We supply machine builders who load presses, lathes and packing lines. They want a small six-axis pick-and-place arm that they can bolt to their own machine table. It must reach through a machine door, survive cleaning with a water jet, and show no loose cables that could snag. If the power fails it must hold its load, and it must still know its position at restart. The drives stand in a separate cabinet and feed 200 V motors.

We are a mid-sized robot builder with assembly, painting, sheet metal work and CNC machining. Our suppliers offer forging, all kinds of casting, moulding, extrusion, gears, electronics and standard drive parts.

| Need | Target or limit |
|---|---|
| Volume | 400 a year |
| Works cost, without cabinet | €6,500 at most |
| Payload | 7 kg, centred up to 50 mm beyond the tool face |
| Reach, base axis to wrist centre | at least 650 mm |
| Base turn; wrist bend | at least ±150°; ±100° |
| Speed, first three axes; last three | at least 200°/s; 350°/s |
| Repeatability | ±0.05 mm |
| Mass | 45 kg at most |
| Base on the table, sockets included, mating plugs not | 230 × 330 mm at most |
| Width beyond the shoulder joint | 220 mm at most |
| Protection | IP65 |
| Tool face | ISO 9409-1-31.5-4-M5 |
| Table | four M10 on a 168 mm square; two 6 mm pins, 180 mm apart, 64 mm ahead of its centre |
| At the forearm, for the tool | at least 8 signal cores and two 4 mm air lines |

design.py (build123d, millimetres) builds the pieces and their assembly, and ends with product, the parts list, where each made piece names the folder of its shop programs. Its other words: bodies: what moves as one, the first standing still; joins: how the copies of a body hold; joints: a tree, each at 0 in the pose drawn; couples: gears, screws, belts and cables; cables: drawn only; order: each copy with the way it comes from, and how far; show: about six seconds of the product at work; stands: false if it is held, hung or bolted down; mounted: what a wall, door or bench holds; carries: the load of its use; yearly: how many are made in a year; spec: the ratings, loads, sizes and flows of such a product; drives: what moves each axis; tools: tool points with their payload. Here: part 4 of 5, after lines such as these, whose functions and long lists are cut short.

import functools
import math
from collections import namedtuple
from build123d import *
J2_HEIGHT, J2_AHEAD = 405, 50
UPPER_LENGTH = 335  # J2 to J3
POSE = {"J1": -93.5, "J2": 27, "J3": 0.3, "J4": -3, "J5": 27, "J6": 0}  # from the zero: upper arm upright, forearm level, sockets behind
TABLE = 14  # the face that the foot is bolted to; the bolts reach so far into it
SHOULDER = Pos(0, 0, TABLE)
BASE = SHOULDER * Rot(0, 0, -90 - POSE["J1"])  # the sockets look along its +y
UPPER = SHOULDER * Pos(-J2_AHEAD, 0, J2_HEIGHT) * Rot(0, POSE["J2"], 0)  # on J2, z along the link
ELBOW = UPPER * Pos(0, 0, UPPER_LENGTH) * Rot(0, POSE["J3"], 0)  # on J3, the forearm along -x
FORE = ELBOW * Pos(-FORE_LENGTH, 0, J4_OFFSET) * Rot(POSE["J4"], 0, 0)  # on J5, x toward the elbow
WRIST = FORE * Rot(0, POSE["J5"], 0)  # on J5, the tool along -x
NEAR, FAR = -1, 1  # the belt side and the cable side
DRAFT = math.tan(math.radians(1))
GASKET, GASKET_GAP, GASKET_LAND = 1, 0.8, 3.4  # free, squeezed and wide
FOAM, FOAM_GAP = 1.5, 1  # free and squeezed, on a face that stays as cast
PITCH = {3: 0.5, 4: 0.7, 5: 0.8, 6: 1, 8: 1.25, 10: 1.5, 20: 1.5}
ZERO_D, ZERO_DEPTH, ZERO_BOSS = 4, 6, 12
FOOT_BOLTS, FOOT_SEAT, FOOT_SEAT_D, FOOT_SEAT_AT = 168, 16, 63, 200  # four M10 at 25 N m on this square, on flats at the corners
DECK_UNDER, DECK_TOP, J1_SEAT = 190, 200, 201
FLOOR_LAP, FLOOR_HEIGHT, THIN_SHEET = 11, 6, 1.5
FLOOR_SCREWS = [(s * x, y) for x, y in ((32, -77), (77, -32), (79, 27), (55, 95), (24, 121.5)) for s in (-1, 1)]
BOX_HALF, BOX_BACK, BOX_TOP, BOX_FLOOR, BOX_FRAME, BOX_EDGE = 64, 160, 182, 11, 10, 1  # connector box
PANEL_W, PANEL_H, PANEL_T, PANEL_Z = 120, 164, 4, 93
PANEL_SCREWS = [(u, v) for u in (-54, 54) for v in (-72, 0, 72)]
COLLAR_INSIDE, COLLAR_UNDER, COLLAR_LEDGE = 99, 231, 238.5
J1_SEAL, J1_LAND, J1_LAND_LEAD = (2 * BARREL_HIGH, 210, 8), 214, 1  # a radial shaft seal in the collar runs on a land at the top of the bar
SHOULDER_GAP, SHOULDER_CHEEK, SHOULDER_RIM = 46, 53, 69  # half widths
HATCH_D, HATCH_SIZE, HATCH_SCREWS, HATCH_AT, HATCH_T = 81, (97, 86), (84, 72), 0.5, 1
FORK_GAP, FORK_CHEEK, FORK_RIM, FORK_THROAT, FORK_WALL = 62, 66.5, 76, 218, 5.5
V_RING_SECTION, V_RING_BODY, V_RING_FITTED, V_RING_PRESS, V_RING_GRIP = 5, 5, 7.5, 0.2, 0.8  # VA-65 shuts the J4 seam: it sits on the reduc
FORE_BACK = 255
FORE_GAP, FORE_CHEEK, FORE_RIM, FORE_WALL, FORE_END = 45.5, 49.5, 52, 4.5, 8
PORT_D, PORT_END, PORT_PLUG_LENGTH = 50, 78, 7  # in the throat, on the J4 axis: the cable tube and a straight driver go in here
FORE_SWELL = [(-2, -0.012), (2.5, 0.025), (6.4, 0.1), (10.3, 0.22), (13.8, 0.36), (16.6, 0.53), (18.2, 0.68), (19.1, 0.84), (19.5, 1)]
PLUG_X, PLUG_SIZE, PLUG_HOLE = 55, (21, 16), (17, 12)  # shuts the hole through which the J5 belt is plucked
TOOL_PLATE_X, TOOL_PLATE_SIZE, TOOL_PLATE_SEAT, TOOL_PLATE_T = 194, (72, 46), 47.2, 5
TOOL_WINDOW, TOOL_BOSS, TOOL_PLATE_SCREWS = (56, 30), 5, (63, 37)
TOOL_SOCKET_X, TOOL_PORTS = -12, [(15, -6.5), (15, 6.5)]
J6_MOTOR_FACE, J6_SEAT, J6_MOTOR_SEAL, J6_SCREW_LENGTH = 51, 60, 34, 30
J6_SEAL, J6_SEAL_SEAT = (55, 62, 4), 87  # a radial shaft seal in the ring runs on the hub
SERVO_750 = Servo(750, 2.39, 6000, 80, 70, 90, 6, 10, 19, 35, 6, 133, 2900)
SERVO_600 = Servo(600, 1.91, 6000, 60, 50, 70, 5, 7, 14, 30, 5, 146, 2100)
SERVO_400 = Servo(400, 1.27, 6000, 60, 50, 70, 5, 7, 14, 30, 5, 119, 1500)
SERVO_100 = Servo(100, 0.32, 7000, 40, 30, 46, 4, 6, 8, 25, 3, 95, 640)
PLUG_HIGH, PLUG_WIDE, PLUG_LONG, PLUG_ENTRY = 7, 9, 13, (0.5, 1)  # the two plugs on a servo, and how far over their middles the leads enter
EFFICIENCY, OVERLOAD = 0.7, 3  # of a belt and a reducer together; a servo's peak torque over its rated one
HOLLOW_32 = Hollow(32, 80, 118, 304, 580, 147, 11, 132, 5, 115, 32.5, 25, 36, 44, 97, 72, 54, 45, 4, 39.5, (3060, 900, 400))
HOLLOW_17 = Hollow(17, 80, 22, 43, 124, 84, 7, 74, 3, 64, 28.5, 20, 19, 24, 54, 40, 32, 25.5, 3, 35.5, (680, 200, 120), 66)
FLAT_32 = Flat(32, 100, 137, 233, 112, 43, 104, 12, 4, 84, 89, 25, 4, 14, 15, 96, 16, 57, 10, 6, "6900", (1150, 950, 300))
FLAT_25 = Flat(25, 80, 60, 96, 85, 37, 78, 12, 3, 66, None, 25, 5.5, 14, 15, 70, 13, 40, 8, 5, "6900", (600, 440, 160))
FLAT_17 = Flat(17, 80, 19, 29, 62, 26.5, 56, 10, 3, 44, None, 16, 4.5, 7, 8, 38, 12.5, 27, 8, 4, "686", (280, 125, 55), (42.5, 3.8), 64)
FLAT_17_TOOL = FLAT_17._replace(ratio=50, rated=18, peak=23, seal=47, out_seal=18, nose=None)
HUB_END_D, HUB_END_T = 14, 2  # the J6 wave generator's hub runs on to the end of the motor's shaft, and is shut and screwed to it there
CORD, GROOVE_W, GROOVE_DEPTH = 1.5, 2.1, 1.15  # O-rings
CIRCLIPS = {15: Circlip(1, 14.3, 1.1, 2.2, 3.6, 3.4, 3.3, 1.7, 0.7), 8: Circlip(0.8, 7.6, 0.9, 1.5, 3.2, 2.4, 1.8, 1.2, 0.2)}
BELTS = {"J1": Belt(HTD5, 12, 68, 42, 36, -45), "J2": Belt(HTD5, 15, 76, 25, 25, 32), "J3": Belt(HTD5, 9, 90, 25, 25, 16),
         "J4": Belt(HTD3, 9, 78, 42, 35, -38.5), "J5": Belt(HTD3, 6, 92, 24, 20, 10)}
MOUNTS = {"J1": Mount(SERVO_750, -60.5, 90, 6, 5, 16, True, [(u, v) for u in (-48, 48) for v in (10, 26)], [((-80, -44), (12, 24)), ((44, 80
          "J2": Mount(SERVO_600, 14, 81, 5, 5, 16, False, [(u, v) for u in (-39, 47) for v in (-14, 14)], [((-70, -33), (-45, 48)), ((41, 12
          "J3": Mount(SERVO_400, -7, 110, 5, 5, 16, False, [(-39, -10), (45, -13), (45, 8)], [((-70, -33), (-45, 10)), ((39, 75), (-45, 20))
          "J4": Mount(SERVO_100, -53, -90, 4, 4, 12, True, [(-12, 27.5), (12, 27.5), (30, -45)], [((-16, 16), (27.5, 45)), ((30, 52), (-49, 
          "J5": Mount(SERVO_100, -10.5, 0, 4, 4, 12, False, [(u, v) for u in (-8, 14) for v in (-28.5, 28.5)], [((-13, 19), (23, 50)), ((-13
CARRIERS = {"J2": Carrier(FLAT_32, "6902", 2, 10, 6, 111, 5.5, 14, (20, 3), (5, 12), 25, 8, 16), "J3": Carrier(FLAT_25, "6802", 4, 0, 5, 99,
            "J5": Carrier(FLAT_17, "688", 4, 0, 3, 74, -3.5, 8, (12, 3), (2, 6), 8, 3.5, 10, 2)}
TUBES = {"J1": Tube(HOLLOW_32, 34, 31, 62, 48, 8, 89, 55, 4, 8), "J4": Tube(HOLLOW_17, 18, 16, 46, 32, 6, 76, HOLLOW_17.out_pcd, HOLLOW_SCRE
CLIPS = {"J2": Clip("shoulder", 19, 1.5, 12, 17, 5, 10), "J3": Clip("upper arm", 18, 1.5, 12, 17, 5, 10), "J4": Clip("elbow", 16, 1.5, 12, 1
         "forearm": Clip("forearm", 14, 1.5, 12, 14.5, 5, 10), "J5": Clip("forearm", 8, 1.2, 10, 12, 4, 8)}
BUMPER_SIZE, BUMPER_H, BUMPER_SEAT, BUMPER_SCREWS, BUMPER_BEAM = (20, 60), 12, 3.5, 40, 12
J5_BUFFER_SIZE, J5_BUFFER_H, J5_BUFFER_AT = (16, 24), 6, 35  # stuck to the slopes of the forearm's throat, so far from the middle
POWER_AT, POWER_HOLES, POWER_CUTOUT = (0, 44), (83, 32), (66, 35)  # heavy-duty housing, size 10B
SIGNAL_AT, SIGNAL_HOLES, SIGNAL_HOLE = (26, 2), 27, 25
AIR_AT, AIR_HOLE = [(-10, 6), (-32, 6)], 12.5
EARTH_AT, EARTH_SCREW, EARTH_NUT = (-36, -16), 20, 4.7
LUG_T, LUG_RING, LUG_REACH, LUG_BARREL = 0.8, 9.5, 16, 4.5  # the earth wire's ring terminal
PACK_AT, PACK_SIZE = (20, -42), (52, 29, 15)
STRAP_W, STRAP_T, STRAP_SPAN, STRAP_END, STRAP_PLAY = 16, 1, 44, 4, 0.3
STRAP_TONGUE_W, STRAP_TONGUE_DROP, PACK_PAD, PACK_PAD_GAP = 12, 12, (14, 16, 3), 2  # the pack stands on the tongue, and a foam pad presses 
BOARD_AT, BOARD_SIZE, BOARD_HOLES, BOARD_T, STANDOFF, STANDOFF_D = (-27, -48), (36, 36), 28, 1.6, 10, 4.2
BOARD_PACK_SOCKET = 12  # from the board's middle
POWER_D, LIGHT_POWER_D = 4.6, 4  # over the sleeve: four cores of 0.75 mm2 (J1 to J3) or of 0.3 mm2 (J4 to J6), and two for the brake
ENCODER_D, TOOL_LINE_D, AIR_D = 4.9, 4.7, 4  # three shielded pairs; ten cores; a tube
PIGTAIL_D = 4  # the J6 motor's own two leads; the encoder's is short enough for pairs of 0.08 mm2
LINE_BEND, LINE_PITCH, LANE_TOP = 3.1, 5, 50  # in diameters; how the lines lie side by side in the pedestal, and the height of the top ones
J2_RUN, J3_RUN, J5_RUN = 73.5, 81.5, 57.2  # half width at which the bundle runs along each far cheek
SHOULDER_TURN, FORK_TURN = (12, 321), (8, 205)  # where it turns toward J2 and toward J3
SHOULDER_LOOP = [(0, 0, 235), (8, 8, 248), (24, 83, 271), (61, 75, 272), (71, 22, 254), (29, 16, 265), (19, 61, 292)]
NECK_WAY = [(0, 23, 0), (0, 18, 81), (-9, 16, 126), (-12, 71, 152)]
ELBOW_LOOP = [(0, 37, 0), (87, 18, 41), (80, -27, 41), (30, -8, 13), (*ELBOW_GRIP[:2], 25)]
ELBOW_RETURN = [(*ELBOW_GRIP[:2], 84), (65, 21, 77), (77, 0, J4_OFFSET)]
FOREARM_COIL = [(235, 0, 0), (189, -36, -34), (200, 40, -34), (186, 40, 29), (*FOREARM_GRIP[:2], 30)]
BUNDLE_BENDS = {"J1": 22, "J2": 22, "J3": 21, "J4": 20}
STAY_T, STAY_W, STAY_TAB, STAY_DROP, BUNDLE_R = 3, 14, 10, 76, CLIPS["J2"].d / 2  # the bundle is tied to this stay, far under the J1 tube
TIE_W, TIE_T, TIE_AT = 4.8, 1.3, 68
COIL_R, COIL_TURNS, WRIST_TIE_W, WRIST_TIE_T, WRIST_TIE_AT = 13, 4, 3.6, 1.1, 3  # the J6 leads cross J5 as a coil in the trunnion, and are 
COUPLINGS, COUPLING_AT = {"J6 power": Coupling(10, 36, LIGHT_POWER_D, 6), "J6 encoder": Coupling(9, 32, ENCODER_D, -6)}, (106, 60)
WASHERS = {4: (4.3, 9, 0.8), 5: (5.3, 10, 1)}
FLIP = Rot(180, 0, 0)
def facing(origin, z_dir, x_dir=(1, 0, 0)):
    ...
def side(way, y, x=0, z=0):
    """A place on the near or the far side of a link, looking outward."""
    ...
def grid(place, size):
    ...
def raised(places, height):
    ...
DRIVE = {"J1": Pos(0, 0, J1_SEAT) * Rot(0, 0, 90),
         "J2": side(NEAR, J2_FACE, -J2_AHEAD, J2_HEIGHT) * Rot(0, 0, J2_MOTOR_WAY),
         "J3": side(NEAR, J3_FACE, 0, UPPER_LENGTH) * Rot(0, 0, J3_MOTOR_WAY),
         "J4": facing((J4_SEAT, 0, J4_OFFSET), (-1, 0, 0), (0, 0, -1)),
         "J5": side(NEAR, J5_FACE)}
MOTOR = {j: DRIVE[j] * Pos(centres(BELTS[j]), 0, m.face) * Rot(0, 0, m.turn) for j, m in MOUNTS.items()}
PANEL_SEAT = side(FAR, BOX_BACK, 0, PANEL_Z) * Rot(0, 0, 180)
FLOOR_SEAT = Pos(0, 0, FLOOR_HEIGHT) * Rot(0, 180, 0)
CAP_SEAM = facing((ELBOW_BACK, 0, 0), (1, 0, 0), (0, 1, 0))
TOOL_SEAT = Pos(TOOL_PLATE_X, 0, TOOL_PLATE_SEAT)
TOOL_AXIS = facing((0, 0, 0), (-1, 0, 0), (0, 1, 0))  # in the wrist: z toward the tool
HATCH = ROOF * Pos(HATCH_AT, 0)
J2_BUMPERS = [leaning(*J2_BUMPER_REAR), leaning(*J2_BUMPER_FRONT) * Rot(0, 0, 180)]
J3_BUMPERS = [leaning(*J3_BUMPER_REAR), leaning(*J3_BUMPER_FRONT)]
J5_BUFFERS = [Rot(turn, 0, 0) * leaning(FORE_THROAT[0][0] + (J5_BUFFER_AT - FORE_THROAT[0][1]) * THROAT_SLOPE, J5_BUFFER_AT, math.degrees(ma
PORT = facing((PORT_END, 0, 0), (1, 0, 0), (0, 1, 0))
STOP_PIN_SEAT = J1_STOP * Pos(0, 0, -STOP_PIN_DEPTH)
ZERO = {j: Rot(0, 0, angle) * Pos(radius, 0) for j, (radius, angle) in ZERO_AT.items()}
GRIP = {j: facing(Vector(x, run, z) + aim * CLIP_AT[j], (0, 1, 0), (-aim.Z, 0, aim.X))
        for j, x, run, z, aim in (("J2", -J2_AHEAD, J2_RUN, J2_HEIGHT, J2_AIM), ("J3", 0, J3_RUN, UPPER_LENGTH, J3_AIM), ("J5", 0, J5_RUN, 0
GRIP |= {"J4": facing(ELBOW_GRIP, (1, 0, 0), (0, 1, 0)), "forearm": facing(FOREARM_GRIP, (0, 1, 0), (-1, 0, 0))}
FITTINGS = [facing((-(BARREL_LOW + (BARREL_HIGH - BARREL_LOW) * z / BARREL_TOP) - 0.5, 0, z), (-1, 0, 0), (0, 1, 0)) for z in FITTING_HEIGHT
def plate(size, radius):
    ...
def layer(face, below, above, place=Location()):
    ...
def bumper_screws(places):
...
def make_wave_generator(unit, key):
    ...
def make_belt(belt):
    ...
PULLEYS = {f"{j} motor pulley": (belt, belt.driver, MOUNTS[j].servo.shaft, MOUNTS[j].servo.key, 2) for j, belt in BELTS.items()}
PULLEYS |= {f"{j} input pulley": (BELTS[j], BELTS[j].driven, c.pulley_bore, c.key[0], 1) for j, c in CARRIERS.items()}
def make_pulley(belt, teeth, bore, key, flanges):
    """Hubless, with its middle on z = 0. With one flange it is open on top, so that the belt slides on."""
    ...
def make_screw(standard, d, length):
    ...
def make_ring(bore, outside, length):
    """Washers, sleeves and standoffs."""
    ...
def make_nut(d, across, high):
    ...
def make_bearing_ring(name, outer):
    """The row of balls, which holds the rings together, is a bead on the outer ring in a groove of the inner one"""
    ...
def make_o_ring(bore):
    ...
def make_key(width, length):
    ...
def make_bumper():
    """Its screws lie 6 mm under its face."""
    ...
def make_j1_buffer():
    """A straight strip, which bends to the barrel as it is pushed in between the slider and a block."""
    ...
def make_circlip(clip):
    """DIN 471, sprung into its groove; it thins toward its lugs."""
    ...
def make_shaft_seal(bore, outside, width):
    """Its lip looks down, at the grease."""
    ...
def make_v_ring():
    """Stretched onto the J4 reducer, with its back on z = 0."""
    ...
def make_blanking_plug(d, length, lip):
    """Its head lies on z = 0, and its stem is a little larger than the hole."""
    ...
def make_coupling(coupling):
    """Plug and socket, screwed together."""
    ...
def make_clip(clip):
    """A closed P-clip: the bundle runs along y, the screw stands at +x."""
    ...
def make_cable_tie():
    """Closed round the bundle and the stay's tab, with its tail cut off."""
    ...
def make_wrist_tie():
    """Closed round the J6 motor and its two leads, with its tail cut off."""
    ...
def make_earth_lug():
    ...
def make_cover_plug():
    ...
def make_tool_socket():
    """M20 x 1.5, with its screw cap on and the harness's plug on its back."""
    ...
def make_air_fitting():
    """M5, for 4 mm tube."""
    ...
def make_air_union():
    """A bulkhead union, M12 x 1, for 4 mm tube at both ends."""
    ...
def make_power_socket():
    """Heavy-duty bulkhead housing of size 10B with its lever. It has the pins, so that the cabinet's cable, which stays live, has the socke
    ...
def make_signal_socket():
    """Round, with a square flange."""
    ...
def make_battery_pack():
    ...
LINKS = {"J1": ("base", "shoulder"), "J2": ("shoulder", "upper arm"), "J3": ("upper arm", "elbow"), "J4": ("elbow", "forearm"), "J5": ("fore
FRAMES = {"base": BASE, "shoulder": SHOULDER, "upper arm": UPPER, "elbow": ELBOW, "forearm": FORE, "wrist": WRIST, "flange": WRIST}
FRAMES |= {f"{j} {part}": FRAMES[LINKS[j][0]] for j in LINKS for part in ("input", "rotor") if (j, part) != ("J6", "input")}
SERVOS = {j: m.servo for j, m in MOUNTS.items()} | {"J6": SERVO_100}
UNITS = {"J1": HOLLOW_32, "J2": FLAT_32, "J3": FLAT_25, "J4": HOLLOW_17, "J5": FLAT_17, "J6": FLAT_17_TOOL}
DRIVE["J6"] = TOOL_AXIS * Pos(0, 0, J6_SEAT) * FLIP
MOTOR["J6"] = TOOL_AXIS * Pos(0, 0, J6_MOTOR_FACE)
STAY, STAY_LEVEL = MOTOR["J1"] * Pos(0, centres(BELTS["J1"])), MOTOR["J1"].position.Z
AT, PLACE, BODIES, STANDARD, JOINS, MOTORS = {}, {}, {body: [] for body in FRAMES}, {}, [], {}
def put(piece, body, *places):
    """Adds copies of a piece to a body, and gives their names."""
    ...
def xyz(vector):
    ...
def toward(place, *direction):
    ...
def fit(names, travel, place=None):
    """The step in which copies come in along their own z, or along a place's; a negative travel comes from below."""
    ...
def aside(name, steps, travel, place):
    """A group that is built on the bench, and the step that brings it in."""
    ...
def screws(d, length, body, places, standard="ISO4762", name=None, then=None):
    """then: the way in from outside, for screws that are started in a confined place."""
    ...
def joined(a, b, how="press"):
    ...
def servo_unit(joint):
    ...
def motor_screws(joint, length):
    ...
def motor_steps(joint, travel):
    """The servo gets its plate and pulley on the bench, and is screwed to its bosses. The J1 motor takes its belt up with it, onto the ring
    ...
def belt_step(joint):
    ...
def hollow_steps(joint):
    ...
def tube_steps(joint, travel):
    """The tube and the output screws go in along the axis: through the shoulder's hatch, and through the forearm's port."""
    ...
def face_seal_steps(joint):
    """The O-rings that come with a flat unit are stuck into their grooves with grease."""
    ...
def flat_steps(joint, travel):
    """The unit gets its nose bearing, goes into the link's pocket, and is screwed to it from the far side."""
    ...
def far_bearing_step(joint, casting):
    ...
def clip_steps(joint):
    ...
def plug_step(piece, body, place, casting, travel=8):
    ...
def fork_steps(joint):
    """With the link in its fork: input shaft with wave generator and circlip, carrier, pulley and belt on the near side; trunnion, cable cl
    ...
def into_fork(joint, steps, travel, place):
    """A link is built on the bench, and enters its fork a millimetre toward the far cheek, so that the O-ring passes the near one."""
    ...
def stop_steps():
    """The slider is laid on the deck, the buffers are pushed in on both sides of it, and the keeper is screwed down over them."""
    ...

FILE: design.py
def relief_steps():
    """The harness is threaded and tied to the stay below J1, and the J6 motor's leads are coupled to it."""
    tie = put("Cable tie", "base", STAY * Pos(0, 0, -TIE_AT))
    joined(tie[0], "Harness stay-1", "tie")
    couplings = [put(f"{name} coupling", "forearm", facing((*COUPLING_AT, c.z), (1, 0, 0), (0, 1, 0)))[0] for name, c in COUPLINGS.items()]
    return [{"put": tie, "in_place": "tied"}, {"put": couplings, "in_place": "threaded"}]


def bumper_steps(body, places):
    return [step for place in places for step in (fit(put("Bumper", body, place), 15), screws(4, 10, body, bumper_screws([place * Pos(0, 0, BUMPER_SEAT)]), "ISO7380"))]


def j5_buffer_steps():
    buffers = put("J5 buffer", "forearm", *J5_BUFFERS)
    for buffer in buffers:
        joined(buffer, "Forearm-1", "glue")
    return [fit([buffer], 10) for buffer in buffers]


def squeezed(place):
    return place * Pos(0, 0, (GASKET_GAP - GASKET) / 2)


def cover_steps(link, rim, way):
    """Gasket, cover and its painted screws."""
    title, alike = link.capitalize(), link == "forearm"
    place = side(way, rim + GASKET_GAP)
    cover = put(f"{title} cover" if alike else f"{title} {'belt' if way == NEAR else 'cable'} cover", link, place)
    steps = [fit(put(f"{title} gasket", link, side(NEAR, -way * (rim + GASKET_GAP / 2) - GASKET / 2)), -way * 20), fit(cover, 45)]
    length, standard = (10, "ISO7380") if alike else (12, "ISO4762")
    steps.append(screws(4, length, link, [place * p for p in cover_places(link, way)], standard, f"Cover screw M4x{length}"))
    if alike:
        steps.append(fit(put("Cover plug", link, place * Pos(PLUG_X, 0, FORE_SWELL[-1][0])), 8))
        joined(steps[-1]["put"][0], cover[0], "snap")
    return steps


def hand_steps():
    """On the bench the wrist ring gets the J6 reducer and seal ring, then the motor with its leads plugged in and tied, then hub and flange."""
    on = lambda places: [TOOL_AXIS * place for place in places]
    ring_copy = put("Wrist ring", "wrist", TOOL_AXIS)
    unit = put("J6 reducer housing", "wrist", DRIVE["J6"]) + put("J6 reducer output", "flange", DRIVE["J6"]) + put("J6 wave generator", "J6 rotor", DRIVE["J6"])
    seal = [{"put": put("Seal ring", "wrist", TOOL_AXIS)}, plug_step("Shaft seal {}x{}x{}".format(*J6_SEAL), "wrist", TOOL_AXIS * Pos(0, 0, J6_SEAL_SEAT), "Seal ring-1", 12)]
    bench = [{"put": ring_copy}, *aside("J6 reducer", [{"put": unit}, *face_seal_steps("J6")], -25, PLACE[unit[0]]),
             *aside("J6 seal", seal, 15, PLACE[ring_copy[0]]), screws(3, J6_SCREW_LENGTH, "wrist", on(J6_HOUSING_SCREWS)),
             fit(put(f"O-ring {J6_MOTOR_SEAL}x{CORD}", "wrist", MOTOR["J6"] * Pos(0, 0, GROOVE_DEPTH / 2)), -5), fit(servo_unit("J6"), -40), motor_screws("J6", 12),
             screws(3, 8, "J6 rotor", [MOTOR["J6"] * Pos(0, 0, SERVO_100.reach + HUB_END_T)]), {"put": put("Wrist cable tie", "wrist", TOOL_AXIS * Pos(0, 0, -WRIST_TIE_AT)), "in_place": "tied"},
             fit(put("J6 hub", "flange", TOOL_AXIS), 10), screws(4, 10, "flange", on(HUB_SCREWS), "ISO10642"), fit(put("Tool flange", "flange", TOOL_AXIS), 10), screws(3, 8, "flange", on(FLANGE_SCREWS))]
    joined("Wrist cable tie-1", MOTORS["J6"][2], "tie")
    return [*aside("hand", bench, 110, PLACE[ring_copy[0]]), screws(3, 20, "wrist", on(WRIST_RING_SCREWS))]


PANEL, FLOOR_PLATE, TOOL_PLATE = raised([PANEL_SEAT, FLOOR_SEAT, TOOL_SEAT], GASKET_GAP)
BOARD = PANEL * Pos(*BOARD_AT, PANEL_T - STANDOFF) * FLIP


def panel_steps():
    front, on = PANEL * PANEL_FRONT, lambda places: [PANEL * place for place in places]
    panel, standoffs = put("Connector panel", "base", PANEL), put("Standoff", "base", *[PANEL * PANEL_FRONT * p * FLIP for p in STANDOFFS])
    for standoff in standoffs:
        joined(standoff, panel[0])  # self-clinching; the head and groove that hold it are left plain
    nut = WASHERS[5][2] + EARTH_NUT
    inside = lambda points, depth=0: [PANEL * Pos(*p, -depth) * FLIP for p in points]
    strap, pad = put("Battery strap", "base", *inside([PACK_AT])), put("Battery pad", "base", *inside([PACK_AT], STRAP_HIGH - PACK_PAD[2]))
    joined(pad[0], strap[0], "glue")
    bench = [{"put": panel}, fit(standoffs, -10), fit(put("Power socket", "base", front * Pos(*POWER_AT)), 15), screws(4, 10, "base", on(raised(POWER_SCREWS, 5))),
             fit(put("Signal socket", "base", front * Pos(*SIGNAL_AT)), 15), screws(3, 6, "base", on(raised(SIGNAL_SCREWS, 3))),
             fit(put("Air union", "base", *[front * Pos(*p) for p in AIR_AT]), 20), fit(put("Air union nut", "base", *inside(AIR_AT)), 16),
             screws(5, EARTH_SCREW, "base", [front * Pos(*EARTH_AT)]),
             *[fit(put(piece, "base", *inside([EARTH_AT], depth)), EARTH_SCREW) for piece, depth in
               (("Washer M5", 0), ("Earth nut", WASHERS[5][2]), ("Earth lug", nut), ("Washer M5", nut + LUG_T), ("Earth nut", nut + LUG_T + WASHERS[5][2]))],
             fit(put("Battery pack", "base", *inside([PACK_AT])), 10), *aside("strap", [{"put": strap}, fit(pad, -20)], 20, PLACE[strap[0]]), screws(3, 4, "base", on(raised(STRAP_SCREWS, STRAP_T)), "ISO7380"),
             fit(put("Battery board", "base", BOARD), 10), screws(3, 6, "base", grid(BOARD * Pos(0, 0, BOARD_T), (BOARD_HOLES, BOARD_HOLES)), "ISO7380")]
    return [fit(put("Panel gasket", "base", squeezed(PANEL_SEAT)), 10), *aside("panel", bench, 40, PLACE[panel[0]]), screws(4, 12, "base", [front * Pos(*p) for p in PANEL_SCREWS])]


def tool_plate_steps():
    """The air ports are shut with screws in thread sealant until a gripper's fittings take their place."""
    tool_plate, ports = put("Tool plate", "forearm", TOOL_PLATE), [TOOL_PLATE * p for p in TOOL_LINES]
    bench = [{"put": tool_plate}, fit(put("Tool socket", "forearm", TOOL_PLATE * TOOL_TOP * Pos(TOOL_SOCKET_X, 0)), 16),
             fit(put("Air fitting", "forearm", *[p * Pos(0, 0, -TOOL_PLATE_T - TOOL_BOSS) * FLIP for p in ports]), 6), screws(5, 5, "forearm", ports, "ISO7380", "Air port plug")]
    return [fit(put("Tool gasket", "forearm", squeezed(TOOL_SEAT)), 10), *aside("tool plate", bench, 30, PLACE[tool_plate[0]]), screws(3, 10, "forearm", grid(TOOL_PLATE * TOOL_TOP, TOOL_PLATE_SCREWS), "ISO7380", "Cover screw M3x10")]


# Every screw is set with medium thread locker, which also seals the threads that go through a wall. Trunnions, the J3 and J5 carriers and the wrist ring are bedded in anaerobic flange sealant.
# Neither of these, nor the grease of reducers and seals, is drawn
ORDER = [
    {"put": put("Pedestal", "base", Pos())},
    *hollow_steps("J1"), *motor_steps("J1", -200), *stop_steps(),
    *aside("shoulder", [{"put": put("Shoulder", "shoulder", Pos())}, fit(put("J1 stop pin", "shoulder", STOP_PIN_SEAT), 55),
                        plug_step("Shaft seal {}x{}x{}".format(*J1_SEAL), "shoulder", COLLAR_MOUTH * Pos(0, 0, -J1_SEAL[2]), "Shoulder-1", 12)], 40, SHOULDER), *tube_steps("J1", 330),
    plug_step("Zero plug", "shoulder", Pos(0, 0, COLLAR_LEDGE - (ZERO["J1"].position.Y - SHOULDER_RIM) * DRAFT) * ZERO["J1"], "Shoulder-1", 5),
    fit(put("Hatch gasket", "shoulder", HATCH * Pos(0, 0, (FOAM_GAP - FOAM) / 2)), 30), fit(put("Hatch", "shoulder", HATCH * Pos(0, 0, FOAM_GAP)), 30),
    screws(3, 6, "shoulder", grid(HATCH * Pos(0, 0, FOAM_GAP + HATCH_T), HATCH_SCREWS), "ISO7380", "Cover screw M3x6"),
    *bumper_steps("shoulder", J2_BUMPERS), *motor_steps("J2", 170),
    *into_fork("J2", [{"put": put("Upper arm", "upper arm", Pos())}, *flat_steps("J2", 50), far_bearing_step("J2", "Upper arm-1"), *bumper_steps("upper arm", J3_BUMPERS)], 150, UPPER),
    *fork_steps("J2"), *motor_steps("J3", 150),
    *aside("elbow", [{"put": put("Elbow", "elbow", Pos())}, *hollow_steps("J4"), far_bearing_step("J3", "Elbow-1")], 130, UPPER),
    *flat_steps("J3", 60), *fork_steps("J3"), *motor_steps("J4", -100), belt_step("J4"), *clip_steps("J4"),
    plug_step("V-ring seal", "elbow", DRIVE["J4"] * Pos(0, 0, HOLLOW_17.out - J4_RECESS - V_RING_FITTED), "J4 reducer housing-1", 12),
    fit(put("Forearm", "forearm", Pos()), 15, ELBOW * DRIVE["J4"]), *tube_steps("J4", 380),
    plug_step("Port plug", "forearm", PORT, "Forearm-1", PORT_PLUG_LENGTH + 2), *j5_buffer_steps(), *clip_steps("forearm"), *motor_steps("J5", 130),
    *aside("wrist", [{"put": put("Wrist", "wrist", Pos())}, far_bearing_step("J5", "Wrist-1")], 110, FORE * TOOL_AXIS),
    *flat_steps("J5", 35), *hand_steps(), *fork_steps("J5"), *relief_steps(), *tool_plate_steps(), *panel_steps(),
    fit(put("Floor gasket", "base", squeezed(FLOOR_SEAT)), 10), fit(put("Floor plate", "base", FLOOR_PLATE), 10),
    screws(3, 6, "base", [FLOOR_PLATE * Pos(*p, THIN_SHEET) for p in FLOOR_SCREWS], "ISO7380"), screws(4, 5, "base", FITTINGS, "ISO7380"),
    *[step for link, rim in (("shoulder", SHOULDER_RIM), ("upper arm", FORK_RIM), ("forearm", FORE_RIM)) for way in (NEAR, FAR) for step in cover_steps(link, rim, way)],
    fit(put("Cap gasket", "elbow", squeezed(CAP_SEAM)), 60), fit(put("Elbow cap", "elbow", Pos()), 60, ELBOW * CAP_SEAM), screws(4, 16, "elbow", CAP_SEATS, name="Cover screw M4x16"),
    *[screws(10, FOOT_SEAT + TABLE, "base", [seat], name="Foot bolt", then=toward(BASE, seat.position.X, seat.position.Y, 0)) for seat in grid(Pos(0, 0, FOOT_SEAT), (FOOT_BOLTS, FOOT_BOLTS))]]


# ================================================================ harness
def spot(body, *point):
    return body, (FRAMES[body] * Pos(*point)).position


def spots(body, *points):
    return [spot(body, *point) for point in points]


def route(corners, bend):
    """The stations (body, point, heading) of a line through corners (body, point), each rounded with the bend's radius."""
    ways = [(b[1] - a[1]).normalized() for a, b in zip(corners, corners[1:])]
    stations = [(*corners[0], ways[0])]
    for (body, p), u, v in zip(corners[1:], ways, ways[1:]):
        t = bend * math.tan(math.radians(u.get_angle(v)) / 2)
        stations += [(body, p - u * t, u), (body, p + v * t, v)]
    return [*stations, (*corners[-1], ways[-1])]


# Each line is cut with 150 to spare behind the panel, which can so be laid down to change the cells; that spare is not drawn
# The bundle of loose, greased lines rises through the J1 tube, climbs each far cheek, crosses J2 and J3 in the trunnions and passes the J4 tube, with a slack loop in shoulder, elbow and forearm.
# It is gripped once on every link, and each motor's leads leave it only beyond that grip, so that no joint pulls or twists a plug.
# It is threaded from below with its plugs on. These pass the J4 tube's bore of 16 one at a time, each beside the lines before it: the tool plug (12), the J6 power coupling (14.7),
# the two J5 plugs (13.6 and 14.5), the J6 encoder coupling (14.7), and last the air tubes. For the J4 belt they are drawn back in the reverse order; the J1 belt passes over the panel.
GRIPS = [spot("base", 0, 0, STAY_LEVEL - TIE_AT), *[spot(CLIPS[j].body, *GRIP[j].position) for j in ("J2", "J3", "J4", "forearm")]]
CORNERS = {"J1": spots("shoulder", *SHOULDER_LOOP, (SHOULDER_TURN[0], J2_RUN, SHOULDER_TURN[1])),
           "J2": [spot("shoulder", -J2_AHEAD, J2_RUN, J2_HEIGHT), *spots("upper arm", *NECK_WAY, (FORK_TURN[0], J3_RUN, FORK_TURN[1]))],
           "J3": [spot("upper arm", 0, J3_RUN, UPPER_LENGTH), *spots("elbow", *ELBOW_LOOP)],
           "J4": [*spots("elbow", *ELBOW_RETURN), *spots("forearm", *FOREARM_COIL)]}
STRETCHES = [route([start, *CORNERS[j], end], BUNDLE_BENDS[j]) for j, start, end in zip(CORNERS, GRIPS, GRIPS[1:])]
# The lines in their order round the bundle, the inner ones last. The first two leave it beyond each clip.
LINES = {"J2 power": POWER_D, "J2 encoder": ENCODER_D, "J3 power": POWER_D, "J3 encoder": ENCODER_D, "J4 power": LIGHT_POWER_D, "J4 encoder": ENCODER_D,
         "J6 encoder": ENCODER_D, "J5 encoder": ENCODER_D, "J5 power": LIGHT_POWER_D, "air 2": AIR_D, "air 1": AIR_D, "tool signals": TOOL_LINE_D, "J6 power": LIGHT_POWER_D}


def lay(bore, count, inner, turn):
    """Each line's radius and angle in a grip: the outer ones share its bore from the angle "turn" on."""
    names = list(LINES)[-count:]
    sizes, turn = [LINES[name] for name in names[:-inner]], math.radians(turn)
    places = {name: ((bore - d) / 2, turn + math.tau * (sum(sizes[:k]) + d / 2) / sum(sizes)) for k, (name, d) in enumerate(zip(names, sizes))}
    return places | {name: (LINES[name] / 2 / math.sin(math.pi / inner) if inner > 1 else 0, turn + math.tau * k / inner) for k, name in enumerate(names[-inner:])}


LAYS = [lay(2 * BUNDLE_R, 13, 3, 70), lay(CLIPS["J2"].d, 13, 3, 70), lay(CLIPS["J3"].d, 11, 2, 215), lay(CLIPS["J4"].d, 9, 1, 45), lay(CLIPS["forearm"].d, 7, 1, 135)]


def strand(name):
    """One line of the bundle, as far as the grip beyond which it leaves; between two grips it winds evenly to its new place."""
    out, across, heading = [], Vector(1, 0, 0), Vector(0, 0, 1)
    for stretch, first, last in zip(STRETCHES, LAYS, LAYS[1:]):
        if name not in last:
            break
        along = [sum((q[1] - p[1]).length for p, q in zip(stretch[:k], stretch[1:])) for k in range(len(stretch))]
        (r, angle), (last_r, last_angle) = first[name], last[name]
        spread, twist = (last_r - r) / along[-1], math.remainder(last_angle - angle, math.tau) / along[-1]
        for (body, point, way), s in list(zip(stretch, along))[bool(out):]:
            across, heading = across - (heading + way) * (across.dot(way) / (1 + heading.dot(way))), way
            outward = across * math.cos(angle + twist * s) + way.cross(across) * math.sin(angle + twist * s)
            drift = (outward * spread + way.cross(outward) * twist * (r + spread * s)) * (0 < s < along[-1])
            out.append((body, point + outward * (r + spread * s), (way + drift).normalized()))
    return out


def at_plug(joint, which, *offset):
    """A corner beside a servo's power plug (0) or encoder plug (1), in the motor's directions."""
    return spot(LINKS[joint][0], *(MOTOR[joint] * Pos(servo_plugs(SERVOS[joint])[which]) * Pos(*offset)).position)


def plugged(joint, which, entry, lead):
    """The last two corners of a line that enters a plug square to one of its faces."""
    return [at_plug(joint, which, *(Vector(PLUG_ENTRY[which], 0) + Vector(entry) + Vector(entry).normalized() * out)) for out in (lead, 0)]


def from_below(x, y, depth, lead):
    """The last two corners of a line that rises into a fitting under the tool plate."""
    return [spot("forearm", TOOL_PLATE_X + x, y, TOOL_PLATE.position.Z - TOOL_BOSS - depth - out) for out in (lead, 0)]


def socket_pin(at, k, depth):
    return (PANEL * Pos(at[0] + LINE_PITCH * (k % 3 - 1), at[1] + 5.5 * (k // 3 - 1), -depth)).position


def cable(d, finish, stations):
    return {"d": d, "finish": finish, "through": [[body, [round(v, 2) for v in point], [round(v, 4) for v in way]] for body, point, way in stations]}


def harness_line(name, finish, start, x, lane):
    """From a socket's pin, along one side of the J1 motor in its lane, up the bundle, and on through the corners of its tail."""
    middle, z, bend, (lead, tail) = strand(name), LANE_TOP - LINE_PITCH * lane, LINE_BEND * LINES[name], TAILS[name]
    (_, first, _), (body, last, way) = middle[0], middle[-1]
    head = [*spots("base", start, (start.X, BOX_RUN, start.Z), (x, BOX_RUN, z), (x, -2, z)), ("base", Vector(first.X, first.Y, TABLE + z)), ("base", first)]
    return cable(LINES[name], finish, route(head, bend)[:-1] + middle + route([(body, last), (body, last + way * lead), *tail], bend)[1:])


def at_coupling(name, along=0):
    return spot("forearm", COUPLING_AT[0] + along, COUPLING_AT[1], COUPLINGS[name].z)


def pigtail(k, finish, tail):
    """The J6 motor's power lead (0) or encoder lead (1): from its coupling to the clip, down the trunnion, and on through the corners of its tail."""
    name, z, top, low = list(COUPLINGS)[k], (0.5 - k) * PIGTAIL_D, J5_RUN + 3.5 - 4.1 * k, SERVO_100.frame / 2 + PIGTAIL_D / 2 + WRIST_TIE_T
    pitch = (J5_RUN + 3.5 - low) / COIL_TURNS
    run = [at_coupling(name), at_coupling(name, -24), *spots("forearm", (62, J5_RUN, z), (38 - 6 * k, J5_RUN, z), (14, top, COIL_R))]
    turns = [(COIL_R * u, top - pitch * (i + 0.5) / 4 * (i > 0), COIL_R * v) for i, (u, v) in enumerate([(-1, 1), (-1, -1), (1, -1), (1, 1)] * COIL_TURNS)][:4 * COIL_TURNS - 1 - 3 * k]
    share = lambda i: Rot(0, POSE["J5"] * min(1, i / len(turns)), 0)
    coil = [("forearm" if i < len(turns) / 2 else "wrist", (FORE * share(i) * Pos(*point)).position) for i, point in enumerate(turns)]
    return cable(PIGTAIL_D, finish, route([*run, *coil, *tail], LINE_BEND * PIGTAIL_D))


FACE, EDGE = PLUG_LONG / 2, PLUG_WIDE / 2

# name: how far it runs on from the middle of its last clip, and the corners to its plug
TAILS = {
    "J2 power": (23, [*spots("shoulder", (-56, 72, 345), (3, 72, 301)), *plugged("J2", 0, (0, EDGE, 0), 22)]),
    "J2 encoder": (19, [spot("shoulder", -64, 56, 351), *plugged("J2", 1, (0, EDGE, 0), 9)]),
    "J3 power": (23, [*spots("upper arm", (45, 84, 245), (64, 82, 205)), *plugged("J3", 0, (0, 0, -FACE), 20)]),
    "J3 encoder": (27, [spot("upper arm", 40, 92, 250), *plugged("J3", 1, (0, 0, -FACE), 15)]),
    "J4 power": (15, [*spots("elbow", (48, 26, 73), (55, 13, 30)), *plugged("J4", 0, (0, -EDGE, 0), 6)]),
    "J4 encoder": (31, [spot("elbow", 85, 43, 45), *plugged("J4", 1, (0, -EDGE, 0), 9)]),
    "J5 power": (20, plugged("J5", 0, (0, -EDGE, 0), 14)), "J5 encoder": (21, plugged("J5", 1, (0, -EDGE, 0), 26)),
    "J6 power": (17, [spot("forearm", 158, 11, -25), at_coupling("J6 power", 28), at_coupling("J6 power")]),
    "J6 encoder": (22, [spot("forearm", 163, 1, -39), at_coupling("J6 encoder", 27), at_coupling("J6 encoder")]),
    "tool signals": (24, from_below(TOOL_SOCKET_X, 0, 4, 61)), "air 1": (22, from_below(*TOOL_PORTS[0], 16.7, 36)), "air 2": (19, from_below(*TOOL_PORTS[1], 16.7, 43))}
POWERS, SIGNALS = [n for n in TAILS if "power" in n], [n for n in TAILS if "encoder" in n or "signals" in n]
LANE, BOX_RUN = SERVO_750.frame / 2 + 12, BOX_BACK - 28  # beside the J1 motor, and behind it
LUG_END = (PANEL * Pos(EARTH_AT[0] + LUG_REACH, EARTH_AT[1], -WASHERS[5][2] - EARTH_NUT - LUG_BARREL / 2 - 0.2)).position
CABLES = [
    *[harness_line(n, "orange rubber", socket_pin(POWER_AT, k, 6), LANE, k) for k, n in enumerate(POWERS)],
    *[harness_line(n, "green rubber", socket_pin(SIGNAL_AT, k, 6), -LANE, k) for k, n in enumerate(SIGNALS)],
    *[harness_line(f"air {k + 1}", "blue plastic", (PANEL * Pos(*at, PANEL_T - 17)).position, LANE, len(POWERS) + k) for k, at in enumerate(AIR_AT)],
    pigtail(0, "orange rubber", spots("wrist", (COIL_R, 22, COIL_R), (-6.5, 22, COIL_R), (-12, 22, EDGE))),
    pigtail(1, "green rubber", [*spots("wrist", (-22, 27, COIL_R), (-22, 22, -COIL_R), (12, 22, -COIL_R)), at_plug("J6", 1, 1, 0, FACE)])]
for d, finish, start, corners in (
        (POWER_D, "orange rubber", socket_pin(POWER_AT, 7, 6), [spot("base", 0, BOX_RUN - 6, 142), spot("base", -44, BOX_RUN - 6, 77), at_plug("J1", 0, 0, -EDGE, 0)]),
        (ENCODER_D, "green rubber", socket_pin(SIGNAL_AT, 7, 6), [spot("base", -26, BOX_RUN - 6, 100), spot("base", -43, BOX_RUN - 6, 28), at_plug("J1", 1, 1.5, -EDGE, 0)]),
        (2.5, "yellow plastic", socket_pin(POWER_AT, 8, 6), [spot("base", -4, BOX_RUN - 11, 142), spot("base", 4, BOX_RUN - 11, LUG_END.Z), spot("base", 4, LUG_END.Y, LUG_END.Z), spot("base", *LUG_END)]),
        (3, "grey plastic", (BOARD * Pos(0, 0, BOARD_T + 6)).position, [spot("base", -BOARD_AT[0], BOX_RUN - 4, PANEL_Z + BOARD_AT[1]), spot("base", -30, BOX_RUN - 4, 100), spot("base", *socket_pin(SIGNAL_AT, 8, 6))]),
        *[(1.6, finish, (BOARD * Pos(u, BOARD_PACK_SOCKET, BOARD_T + 6)).position,
           [spot("base", -BOARD_AT[0] - u, BOX_RUN + 5 - u, PANEL_Z + BOARD_AT[1] - BOARD_PACK_SOCKET + u), spot("base", -PACK_AT[0] + 5 * u, BOX_RUN + 5 - u, 70 + u), spot("base", -PACK_AT[0] + 5 * u, BOX_BACK + GASKET_GAP - PACK_SIZE[2], 70)])
          for u, finish in ((-1, "red plastic"), (1, "black plastic"))]):
    CABLES.append(cable(d, finish, route([spot("base", *start), *corners], LINE_BEND * d)))


if __name__ == "__main__":
    assembly = Compound(children=[
        AT["Pedestal"][0] * make_pedestal(),  # Pedestal-1
        AT["Shoulder"][0] * make_shoulder(),  # Shoulder-1
        AT["Upper arm"][0] * make_upper_arm(),  # Upper arm-1
        AT["Elbow"][0] * make_elbow(),  # Elbow-1
        AT["Elbow cap"][0] * make_elbow_cap(),  # Elbow cap-1
        AT["Forearm"][0] * make_forearm(),  # Forearm-1
        AT["Wrist"][0] * make_wrist(),  # Wrist-1
        AT["Shoulder belt cover"][0] * make_cover("shoulder", NEAR),  # Shoulder belt cover-1
        AT["Shoulder cable cover"][0] * make_cover("shoulder", FAR),  # Shoulder cable cover-1
        AT["Upper arm belt cover"][0] * make_cover("upper arm", NEAR),  # Upper arm belt cover-1
        AT["Upper arm cable cover"][0] * make_cover("upper arm", FAR),  # Upper arm cable cover-1
        *[at * piece for piece in [make_cover("forearm")] for at in AT["Forearm cover"]],  # Forearm cover
        AT["Wrist ring"][0] * make_wrist_ring(),  # Wrist ring-1
        AT["Seal ring"][0] * make_seal_ring(),  # Seal ring-1
        AT["J6 hub"][0] * make_j6_hub(),  # J6 hub-1
        AT["Tool flange"][0] * make_tool_flange(),  # Tool flange-1
        AT["Tool plate"][0] * make_tool_plate(),  # Tool plate-1
        AT["J2 bearing carrier"][0] * make_carrier("J2"),  # J2 bearing carrier-1
        AT["J2 input shaft"][0] * make_input_shaft("J2"),  # J2 input shaft-1
        AT["J2 trunnion"][0] * make_trunnion("J2"),  # J2 trunnion-1
        AT["J3 bearing carrier"][0] * make_carrier("J3"),  # J3 bearing carrier-1
        AT["J3 input shaft"][0] * make_input_shaft("J3"),  # J3 input shaft-1
        AT["J3 trunnion"][0] * make_trunnion("J3"),  # J3 trunnion-1
        AT["J5 bearing carrier"][0] * make_carrier("J5"),  # J5 bearing carrier-1
        AT["J5 input shaft"][0] * make_input_shaft("J5"),  # J5 input shaft-1
        AT["J5 trunnion"][0] * make_trunnion("J5"),  # J5 trunnion-1
        AT["J1 cable tube"][0] * make_cable_tube("J1"),  # J1 cable tube-1
        AT["J1 ring pulley"][0] * make_ring_pulley("J1"),  # J1 ring pulley-1
        AT["J4 cable tube"][0] * make_cable_tube("J4"),  # J4 cable tube-1
        AT["J4 ring pulley"][0] * make_ring_pulley("J4"),  # J4 ring pulley-1
        AT["J1 stop slider"][0] * make_stop_slider(),  # J1 stop slider-1
        AT["J1 stop pin"][0] * make_stop_pin(),  # J1 stop pin-1
        AT["J1 motor plate"][0] * make_motor_plate("J1"),  # J1 motor plate-1
        AT["J2 motor plate"][0] * make_motor_plate("J2"),  # J2 motor plate-1
        AT["J3 motor plate"][0] * make_motor_plate("J3"),  # J3 motor plate-1
        AT["J4 motor plate"][0] * make_motor_plate("J4"),  # J4 motor plate-1
        AT["J5 motor plate"][0] * make_motor_plate("J5"),  # J5 motor plate-1
        AT["Connector panel"][0] * make_panel(),  # Connector panel-1
        AT["J1 stop keeper"][0] * make_stop_keeper(),  # J1 stop keeper-1
        AT["Floor plate"][0] * make_floor_plate(),  # Floor plate-1
        AT["Hatch"][0] * make_hatch(),  # Hatch-1
        AT["Battery strap"][0] * make_battery_strap(),  # Battery strap-1
        AT["Battery board"][0] * make_battery_board(),  # Battery board-1
        *[at * piece for piece in [make_cover_gasket("shoulder")] for at in AT["Shoulder gasket"]],  # Shoulder gasket
        *[at * piece for piece in [make_cover_gasket("upper arm")] for at in AT["Upper arm gasket"]],  # Upper arm gasket
        *[at * piece for piece in [make_cover_gasket("forearm")] for at in AT["Forearm gasket"]],  # Forearm gasket
        AT["Cap gasket"][0] * make_cap_gasket(),  # Cap gasket-1
        AT["Panel gasket"][0] * make_panel_gasket(),  # Panel gasket-1
        AT["Floor gasket"][0] * make_floor_gasket(),  # Floor gasket-1
        AT["Tool gasket"][0] * make_tool_gasket(),  # Tool gasket-1
        AT["Hatch gasket"][0] * make_hatch_gasket(),  # Hatch gasket-1
        AT["Harness stay"][0] * make_harness_stay(),  # Harness stay-1
        AT["Servo 750 W stator"][0] * make_servo_stator(SERVO_750),  # Servo 750 W stator-1
        AT["Servo 750 W rotor"][0] * make_servo_rotor(SERVO_750),  # Servo 750 W rotor-1
        AT["Servo 750 W brake"][0] * make_servo_brake(SERVO_750),  # Servo 750 W brake-1
        AT["Servo 750 W encoder"][0] * make_servo_encoder(SERVO_750),  # Servo 750 W encoder-1
        AT["Servo 600 W stator"][0] * make_servo_stator(SERVO_600),  # Servo 600 W stator-1
        AT["Servo 600 W rotor"][0] * make_servo_rotor(SERVO_600),  # Servo 600 W rotor-1
        AT["Servo 600 W brake"][0] * make_servo_brake(SERVO_600),  # Servo 600 W brake-1
        AT["Servo 600 W encoder"][0] * make_servo_encoder(SERVO_600),  # Servo 600 W encoder-1
        AT["Servo 400 W stator"][0] * make_servo_stator(SERVO_400),  # Servo 400 W stator-1
        AT["Servo 400 W rotor"][0] * make_servo_rotor(SERVO_400),  # Servo 400 W rotor-1
        AT["Servo 400 W brake"][0] * make_servo_brake(SERVO_400),  # Servo 400 W brake-1
        AT["Servo 400 W encoder"][0] * make_servo_encoder(SERVO_400),  # Servo 400 W encoder-1
        *[at * make_servo_stator(SERVO_100) for at in AT["Servo 100 W stator"]],  # Servo 100 W stator
        *[at * make_servo_rotor(SERVO_100) for at in AT["Servo 100 W rotor"]],  # Servo 100 W rotor
        *[at * make_servo_brake(SERVO_100) for at in AT["Servo 100 W brake"]],  # Servo 100 W brake
        *[at * make_servo_encoder(SERVO_100) for at in AT["Servo 100 W encoder"]],  # Servo 100 W encoder
        AT["J1 reducer housing"][0] * make_hollow_housing(HOLLOW_32),  # J1 reducer housing-1
        AT["J1 reducer output"][0] * make_hollow_output(HOLLOW_32),  # J1 reducer output-1
        AT["J1 reducer input"][0] * make_hollow_input(HOLLOW_32),  # J1 reducer input-1
        AT["J4 reducer housing"][0] * make_hollow_housing(HOLLOW_17),  # J4 reducer housing-1
        AT["J4 reducer output"][0] * make_hollow_output(HOLLOW_17),  # J4 reducer output-1
        AT["J4 reducer input"][0] * make_hollow_input(HOLLOW_17),  # J4 reducer input-1
        AT["J2 reducer housing"][0] * make_flat_housing(FLAT_32),  # J2 reducer housing-1
        AT["J2 reducer output"][0] * make_flat_output(FLAT_32),  # J2 reducer output-1
        AT["J2 wave generator"][0] * make_wave_generator(FLAT_32, CARRIERS["J2"].key[0]),  # J2 wave generator-1
        AT["J3 reducer housing"][0] * make_flat_housing(FLAT_25),  # J3 reducer housing-1
        AT["J3 reducer output"][0] * make_flat_output(FLAT_25),  # J3 reducer output-1
        AT["J3 wave generator"][0] * make_wave_generator(FLAT_25, CARRIERS["J3"].key[0]),  # J3 wave generator-1
        AT["J5 reducer housing"][0] * make_flat_housing(FLAT_17),  # J5 reducer housing-1
        AT["J5 reducer output"][0] * make_flat_output(FLAT_17),  # J5 reducer output-1
        AT["J5 wave generator"][0] * make_wave_generator(FLAT_17, CARRIERS["J5"].key[0]),  # J5 wave generator-1
        AT["J6 reducer housing"][0] * make_flat_housing(FLAT_17_TOOL),  # J6 reducer housing-1
        AT["J6 reducer output"][0] * make_flat_output(FLAT_17_TOOL),  # J6 reducer output-1
        AT["J6 wave generator"][0] * make_wave_generator(FLAT_17_TOOL, SERVO_100.key),  # J6 wave generator-1
        AT["J1 belt"][0] * make_belt(BELTS["J1"]),  # J1 belt-1
        AT["J1 motor pulley"][0] * make_pulley(*PULLEYS["J1 motor pulley"]),  # J1 motor pulley-1
        AT["J2 belt"][0] * make_belt(BELTS["J2"]),  # J2 belt-1
        AT["J2 motor pulley"][0] * make_pulley(*PULLEYS["J2 motor pulley"]),  # J2 motor pulley-1
        AT["J3 belt"][0] * make_belt(BELTS["J3"]),  # J3 belt-1
        AT["J3 motor pulley"][0] * make_pulley(*PULLEYS["J3 motor pulley"]),  # J3 motor pulley-1
        AT["J4 belt"][0] * make_belt(BELTS["J4"]),  # J4 belt-1
        AT["J4 motor pulley"][0] * make_pulley(*PULLEYS["J4 motor pulley"]),  # J4 motor pulley-1
        AT["J5 belt"][0] * make_belt(BELTS["J5"]),  # J5 belt-1
        AT["J5 motor pulley"][0] * make_pulley(*PULLEYS["J5 motor pulley"]),  # J5 motor pulley-1
        AT["J2 input pulley"][0] * make_pulley(*PULLEYS["J2 input pulley"]),  # J2 input pulley-1
        AT["J3 input pulley"][0] * make_pulley(*PULLEYS["J3 input pulley"]),  # J3 input pulley-1
        AT["J5 input pulley"][0] * make_pulley(*PULLEYS["J5 input pulley"]),  # J5 input pulley-1
        AT["Bearing 686 outer ring"][0] * make_bearing_ring("686", True),  # Bearing 686 outer ring-1
        AT["Bearing 686 inner ring"][0] * make_bearing_ring("686", False),  # Bearing 686 inner ring-1
        AT["Bearing 688 outer ring"][0] * make_bearing_ring("688", True),  # Bearing 688 outer ring-1
        AT["Bearing 688 inner ring"][0] * make_bearing_ring("688", False),  # Bearing 688 inner ring-1
        AT["Bearing 6802 outer ring"][0] * make_bearing_ring("6802", True),  # Bearing 6802 outer ring-1
        AT["Bearing 6802 inner ring"][0] * make_bearing_ring("6802", False),  # Bearing 6802 inner ring-1
        *[at * make_bearing_ring("6900", True) for at in AT["Bearing 6900 outer ring"]],  # Bearing 6900 outer ring
        *[at * make_bearing_ring("6900", False) for at in AT["Bearing 6900 inner ring"]],  # Bearing 6900 inner ring
        AT["Bearing 6902 outer ring"][0] * make_bearing_ring("6902", True),  # Bearing 6902 outer ring-1
        AT["Bearing 6902 inner ring"][0] * make_bearing_ring("6902", False),  # Bearing 6902 inner ring-1
        AT["Bearing 6808 outer ring"][0] * make_bearing_ring("6808", True),  # Bearing 6808 outer ring-1
        AT["Bearing 6808 inner ring"][0] * make_bearing_ring("6808", False),  # Bearing 6808 inner ring-1
        AT["Bearing 6810 outer ring"][0] * make_bearing_ring("6810", True),  # Bearing 6810 outer ring-1
        AT["Bearing 6810 inner ring"][0] * make_bearing_ring("6810", False),  # Bearing 6810 inner ring-1
        AT["Bearing 6812 outer ring"][0] * make_bearing_ring("6812", True),  # Bearing 6812 outer ring-1
        AT["Bearing 6812 inner ring"][0] * make_bearing_ring("6812", False),  # Bearing 6812 inner ring-1
        AT["O-ring 89x1.5"][0] * make_o_ring(89),  # O-ring 89x1.5-1
        AT["O-ring 81x1.5"][0] * make_o_ring(81),  # O-ring 81x1.5-1
        AT["O-ring 66x1.5"][0] * make_o_ring(66),  # O-ring 66x1.5-1
        AT["O-ring 63x1.5"][0] * make_o_ring(63),  # O-ring 63x1.5-1
        AT["O-ring 47x1.5"][0] * make_o_ring(47),  # O-ring 47x1.5-1
        AT["O-ring 41x1.5"][0] * make_o_ring(41),  # O-ring 41x1.5-1
        AT["O-ring 34x1.5"][0] * make_o_ring(34),  # O-ring 34x1.5-1
        *[at * make_o_ring(25) for at in AT["O-ring 25x1.5"]],  # O-ring 25x1.5
        AT["O-ring 18x1.5"][0] * make_o_ring(18),  # O-ring 18x1.5-1
        AT["O-ring 16x1.5"][0] * make_o_ring(16),  # O-ring 16x1.5-1
        *[at * make_key(5, 12) for at in AT["Key 5x5x12"]],  # Key 5x5x12
        *[at * make_key(2, 6) for at in AT["Key 2x2x6"]],  # Key 2x2x6
        *[at * make_j1_buffer() for at in AT["J1 buffer"]],  # J1 buffer
        *[at * make_circlip(CIRCLIPS[15]) for at in AT["Circlip 15"]],  # Circlip 15
        AT["Circlip 8"][0] * make_circlip(CIRCLIPS[8]),  # Circlip 8-1
        *[at * layer(plate(J5_BUFFER_SIZE, 2), 0, J5_BUFFER_H) for at in AT["J5 buffer"]],  # J5 buffer
        *[at * make_shaft_seal(14, 20, 3) for at in AT["Shaft seal 14x20x3"]],  # Shaft seal 14x20x3
        AT["Shaft seal 190x210x8"][0] * make_shaft_seal(*J1_SEAL),  # Shaft seal 190x210x8-1
        AT["Shaft seal 55x62x4"][0] * make_shaft_seal(*J6_SEAL),  # Shaft seal 55x62x4-1
        AT["V-ring seal"][0] * make_v_ring(),  # V-ring seal-1
        AT["Shaft seal 8x12x3"][0] * make_shaft_seal(8, 12, 3),  # Shaft seal 8x12x3-1
        *[at * make_blanking_plug(ZERO_D, 3.5, 1.4) for at in AT["Zero plug"]],  # Zero plug
        AT["Port plug"][0] * make_blanking_plug(PORT_D, PORT_PLUG_LENGTH, 2),  # Port plug-1
        AT["Battery pad"][0] * layer(plate(PACK_PAD[:2], 1), 0, PACK_PAD[2]),  # Battery pad-1
        AT["Wrist cable tie"][0] * make_wrist_tie(),  # Wrist cable tie-1
        AT["J6 power coupling"][0] * make_coupling(COUPLINGS["J6 power"]),  # J6 power coupling-1
        AT["J6 encoder coupling"][0] * make_coupling(COUPLINGS["J6 encoder"]),  # J6 encoder coupling-1
        AT["Cable tie"][0] * make_cable_tie(),  # Cable tie-1
        AT["Earth lug"][0] * make_earth_lug(),  # Earth lug-1
        *[at * make_bumper() for at in AT["Bumper"]],  # Bumper
        *[at * make_cover_plug() for at in AT["Cover plug"]],  # Cover plug
        AT["Cable clip 19"][0] * make_clip(CLIPS["J2"]),  # Cable clip 19-1
        AT["Cable clip 18"][0] * make_clip(CLIPS["J3"]),  # Cable clip 18-1
        AT["Cable clip 16"][0] * make_clip(CLIPS["J4"]),  # Cable clip 16-1
        AT["Cable clip 14"][0] * make_clip(CLIPS["forearm"]),  # Cable clip 14-1
        AT["Cable clip 8"][0] * make_clip(CLIPS["J5"]),  # Cable clip 8-1
        AT["Tool socket"][0] * make_tool_socket(),  # Tool socket-1
        *[at * make_air_fitting() for at in AT["Air fitting"]],  # Air fitting
        *[at * make_air_union() for at in AT["Air union"]],  # Air union
        *[at * make_nut(12, 14, 4) for at in AT["Air union nut"]],  # Air union nut
        AT["Power socket"][0] * make_power_socket(),  # Power socket-1
        AT["Signal socket"][0] * make_signal_socket(),  # Signal socket-1
        AT["Battery pack"][0] * make_battery_pack(),  # Battery pack-1
        *[at * make_ring(3, STANDOFF_D, STANDOFF) for at in AT["Standoff"]],  # Standoff
        *[at * make_nut(5, 8, EARTH_NUT) for at in AT["Earth nut"]],  # Earth nut
        *[at * make_ring(*WASHERS[4]) for at in AT["Washer M4"]],  # Washer M4
        *[at * make_ring(*WASHERS[5]) for at in AT["Washer M5"]],  # Washer M5
        *[at * make_screw("ISO7380", 5, 5) for at in AT["Air port plug"]],  # Air port plug
        *[at * make_screw("ISO7380", 3, 4) for at in AT["Button screw M3x4"]],  # Button screw M3x4
        *[at * make_screw("ISO7380", 3, 6) for at in AT["Button screw M3x6"]],  # Button screw M3x6
        *[at * make_screw("ISO7380", 3, 8) for at in AT["Button screw M3x8"]],  # Button screw M3x8
        *[at * make_screw("ISO7380", 4, 5) for at in AT["Button screw M4x5"]],  # Button screw M4x5
        AT["Button screw M4x8"][0] * make_screw("ISO7380", 4, 8),  # Button screw M4x8-1
        *[at * make_screw("ISO7380", 4, 10) for at in AT["Button screw M4x10"]],  # Button screw M4x10
        *[at * make_screw("ISO7380", 5, 10) for at in AT["Button screw M5x10"]],  # Button screw M5x10
        *[at * make_screw("ISO4762", 3, 6) for at in AT["Cap screw M3x6"]],  # Cap screw M3x6
        *[at * make_screw("ISO4762", 3, 8) for at in AT["Cap screw M3x8"]],  # Cap screw M3x8
        *[at * make_screw("ISO4762", 3, 12) for at in AT["Cap screw M3x12"]],  # Cap screw M3x12
        *[at * make_screw("ISO4762", 3, 14) for at in AT["Cap screw M3x14"]],  # Cap screw M3x14
        *[at * make_screw("ISO4762", 3, 20) for at in AT["Cap screw M3x20"]],  # Cap screw M3x20
        *[at * make_screw("ISO4762", 3, 30) for at in AT["Cap screw M3x30"]],  # Cap screw M3x30
        *[at * make_screw("ISO4762", 4, 10) for at in AT["Cap screw M4x10"]],  # Cap screw M4x10
        *[at * make_screw("ISO4762", 4, 12) for at in AT["Cap screw M4x12"]],  # Cap screw M4x12
        *[at * make_screw("ISO4762", 4, 25) for at in AT["Cap screw M4x25"]],  # Cap screw M4x25
        *[at * make_screw("ISO4762", 5, 12) for at in AT["Cap screw M5x12"]],  # Cap screw M5x12
        *[at * make_screw("ISO4762", 5, 14) for at in AT["Cap screw M5x14"]],  # Cap screw M5x14
        *[at * make_screw("ISO4762", 5, 16) for at in AT["Cap screw M5x16"]],  # Cap screw M5x16
        *[at * make_screw("ISO4762", 5, 20) for at in AT["Cap screw M5x20"]],  # Cap screw M5x20
        *[at * make_screw("ISO4762", 6, 16) for at in AT["Cap screw M6x16"]],  # Cap screw M6x16
        *[at * make_screw("ISO10642", 4, 10) for at in AT["Countersunk screw M4x10"]],  # Countersunk screw M4x10
        *[at * make_screw("ISO7380", 3, 6) for at in AT["Cover screw M3x6"]],  # Cover screw M3x6
        *[at * make_screw("ISO7380", 3, 10) for at in AT["Cover screw M3x10"]],  # Cover screw M3x10
        *[at * make_screw("ISO7380", 4, 10) for at in AT["Cover screw M4x10"]],  # Cover screw M4x10
        *[at * make_screw("ISO4762", 4, 12) for at in AT["Cover screw M4x12"]],  # Cover screw M4x12
        *[at * make_screw("ISO4762", 4, 16) for at in AT["Cover screw M4x16"]],  # Cover screw M4x16
        *[at * make_screw("ISO4762", 10, 30) for at in AT["Foot bolt"]],  # Foot bolt
        *[at * make_screw("ISO4026", 3, 3) for at in AT["Set screw M3x3"]],  # Set screw M3x3
        *[at * make_screw("ISO4026", 4, 8) for at in AT["Set screw M4x8"]],  # Set screw M4x8
    ])


# ================================================================ the product
PAINT, A356, ALLOY, STEEL = "#ffa80f paint", "aluminium A356", "aluminium 6061-T6", "mild steel S235"
SPEEDS = {"J1": 300, "J2": 250, "J3": 300, "J4": 400, "J5": 400, "J6": 600}  # degrees a second; the servos then run at 4700, 4200, 4000, 6400, 6400 and 5000 rpm
AXES = {"J1": SHOULDER * Pos(0, 0, J1_SEAT), "J2": UPPER * side(FAR, 0), "J3": ELBOW * side(FAR, 0), "J4": FORE * facing((FORE_BACK, 0, 0), (1, 0, 0), (0, 1, 0)), "J5": WRIST * side(FAR, 0), "J6": WRIST * TOOL_AXIS * Pos(0, 0, J6_OUTPUT)}


def made(material, finish, *names):
    return {name: {"folder": name.lower().replace(" ", "_"), "material": material, "finish": finish} for name in names}


def bought(name, material, finish, grams=None, *taps, **more):
    threads = [{"male": False, "d": cut.d, "pitch": PITCH[cut.d], "from": xyz(p.position), "to": xyz((p * Pos(0, 0, -cut.depth)).position)} for cut in taps if cut.kind == "tap" for p in cut.places]
    return {"bought": name, "material": material, "finish": finish} | ({"grams": round(grams, 1)} if grams else {}) | ({"threads": threads} if threads else {}) | more


def thread(male, d, pitch, start, end, place=Location()):
    return {"threads": [{"male": male, "d": d, "pitch": pitch, "from": xyz((place * Pos(0, 0, start)).position), "to": xyz((place * Pos(0, 0, end)).position)}]}


def hinge(name, on, moves, place):
    return {"name": name, "type": "hinge", "on": on, "moves": moves, "at": xyz(place.position), "axis": toward(place, 0, 0, 1)}


def drive(joint):
    """Rated and peak torque at the joint: the lesser of what the servo gives through its gearing and what the reducer bears."""
    unit, belt = UNITS[joint], BELTS.get(joint)
    geared = SERVOS[joint].torque * unit.ratio * (belt.driven / belt.driver if belt else 1) * EFFICIENCY
    return {"joint": joint, "by": MOTORS[joint][:2], "rated": min(int(geared), unit.rated), "peak": min(int(OVERLOAD * geared), unit.peak), "speed": SPEEDS[joint], "brake": True}


PIECES = {
    **made(A356, PAINT, "Pedestal", "Shoulder", "Upper arm", "Elbow", "Elbow cap", "Forearm", "Wrist", "Shoulder belt cover", "Shoulder cable cover", "Upper arm belt cover", "Upper arm cable cover", "Forearm cover"),
    **made(ALLOY, PAINT, "Wrist ring", "Tool plate"), **made("steel C45", "blackened steel", "Seal ring", "J6 hub", "Tool flange", "J1 stop slider"),
    **made(ALLOY, "aluminium", *[f"{j} {part}" for j in CARRIERS for part in ("bearing carrier", "trunnion")], *[f"{j} cable tube" for j in TUBES]),
    **made(ALLOY, "dark grey aluminium", *[f"{j} ring pulley" for j in TUBES]),
    **made("alloy steel 42CrMo4", "bright steel", *[f"{j} input shaft" for j in CARRIERS]), **made("alloy steel 42CrMo4", "blackened steel", "J1 stop pin"),
    **made(STEEL, "zinc steel", *[f"{j} motor plate" for j in MOUNTS], "Connector panel", "Harness stay"), **made("steel DC01", "zinc steel", "Floor plate", "Battery strap", "J1 stop keeper"), **made("steel DC01", PAINT, "Hatch"),
    **made("rubber NBR", "black rubber", "Shoulder gasket", "Upper arm gasket", "Forearm gasket", "Cap gasket", "Panel gasket", "Floor gasket", "Tool gasket"),
    **made("foam", "black foam", "Hatch gasket"), **made("FR4", "green plastic", "Battery board"),
    **{name: {"bought": standard, "finish": PAINT if name.startswith(("Cover", "Air port")) else "blackened steel"} for name, standard in STANDARD.items()},
    **{f"Washer M{d}": {"bought": f"ISO7089 M{d}"} for d in WASHERS}, "Earth nut": {"bought": "ISO4032 M5"}, "Standoff": {"bought": f"STANDOFF M3x{STANDOFF}"},
    **{name: {"bought": f"ORING {name.split()[1]}"} for name in AT if name.startswith("O-ring")},
    **{f"Key {w}x{w}x{length}": bought(f"parallel key DIN6885 A {w} x {w} x {length}, steel C45", "steel C45", "bright steel") for w, length in {c.key for c in CARRIERS.values()}},
    **{f"Cable clip {c.d}": bought(f"nylon cable clip, P type, for a {c.d} mm bundle", "PA6", "black plastic", flexible=True) for c in CLIPS.values()},
    "J1 buffer": bought("buffer strip 12 x 26, cut to 87 long: polyurethane rubber of 95 Shore A", "polyurethane rubber", "red rubber", 32),
    **{f"Circlip {d}": bought(f"shaft circlip DIN 471 {d} x {c.t}, groove {c.groove} x {c.slot}", "spring steel", "blackened spring steel", c.grams) for d, c in CIRCLIPS.items()},
    "J5 buffer": bought("self-adhesive buffer 16 x 24 x 6: polyurethane rubber of 75 Shore A", "polyurethane rubber", "black rubber", 2.7),
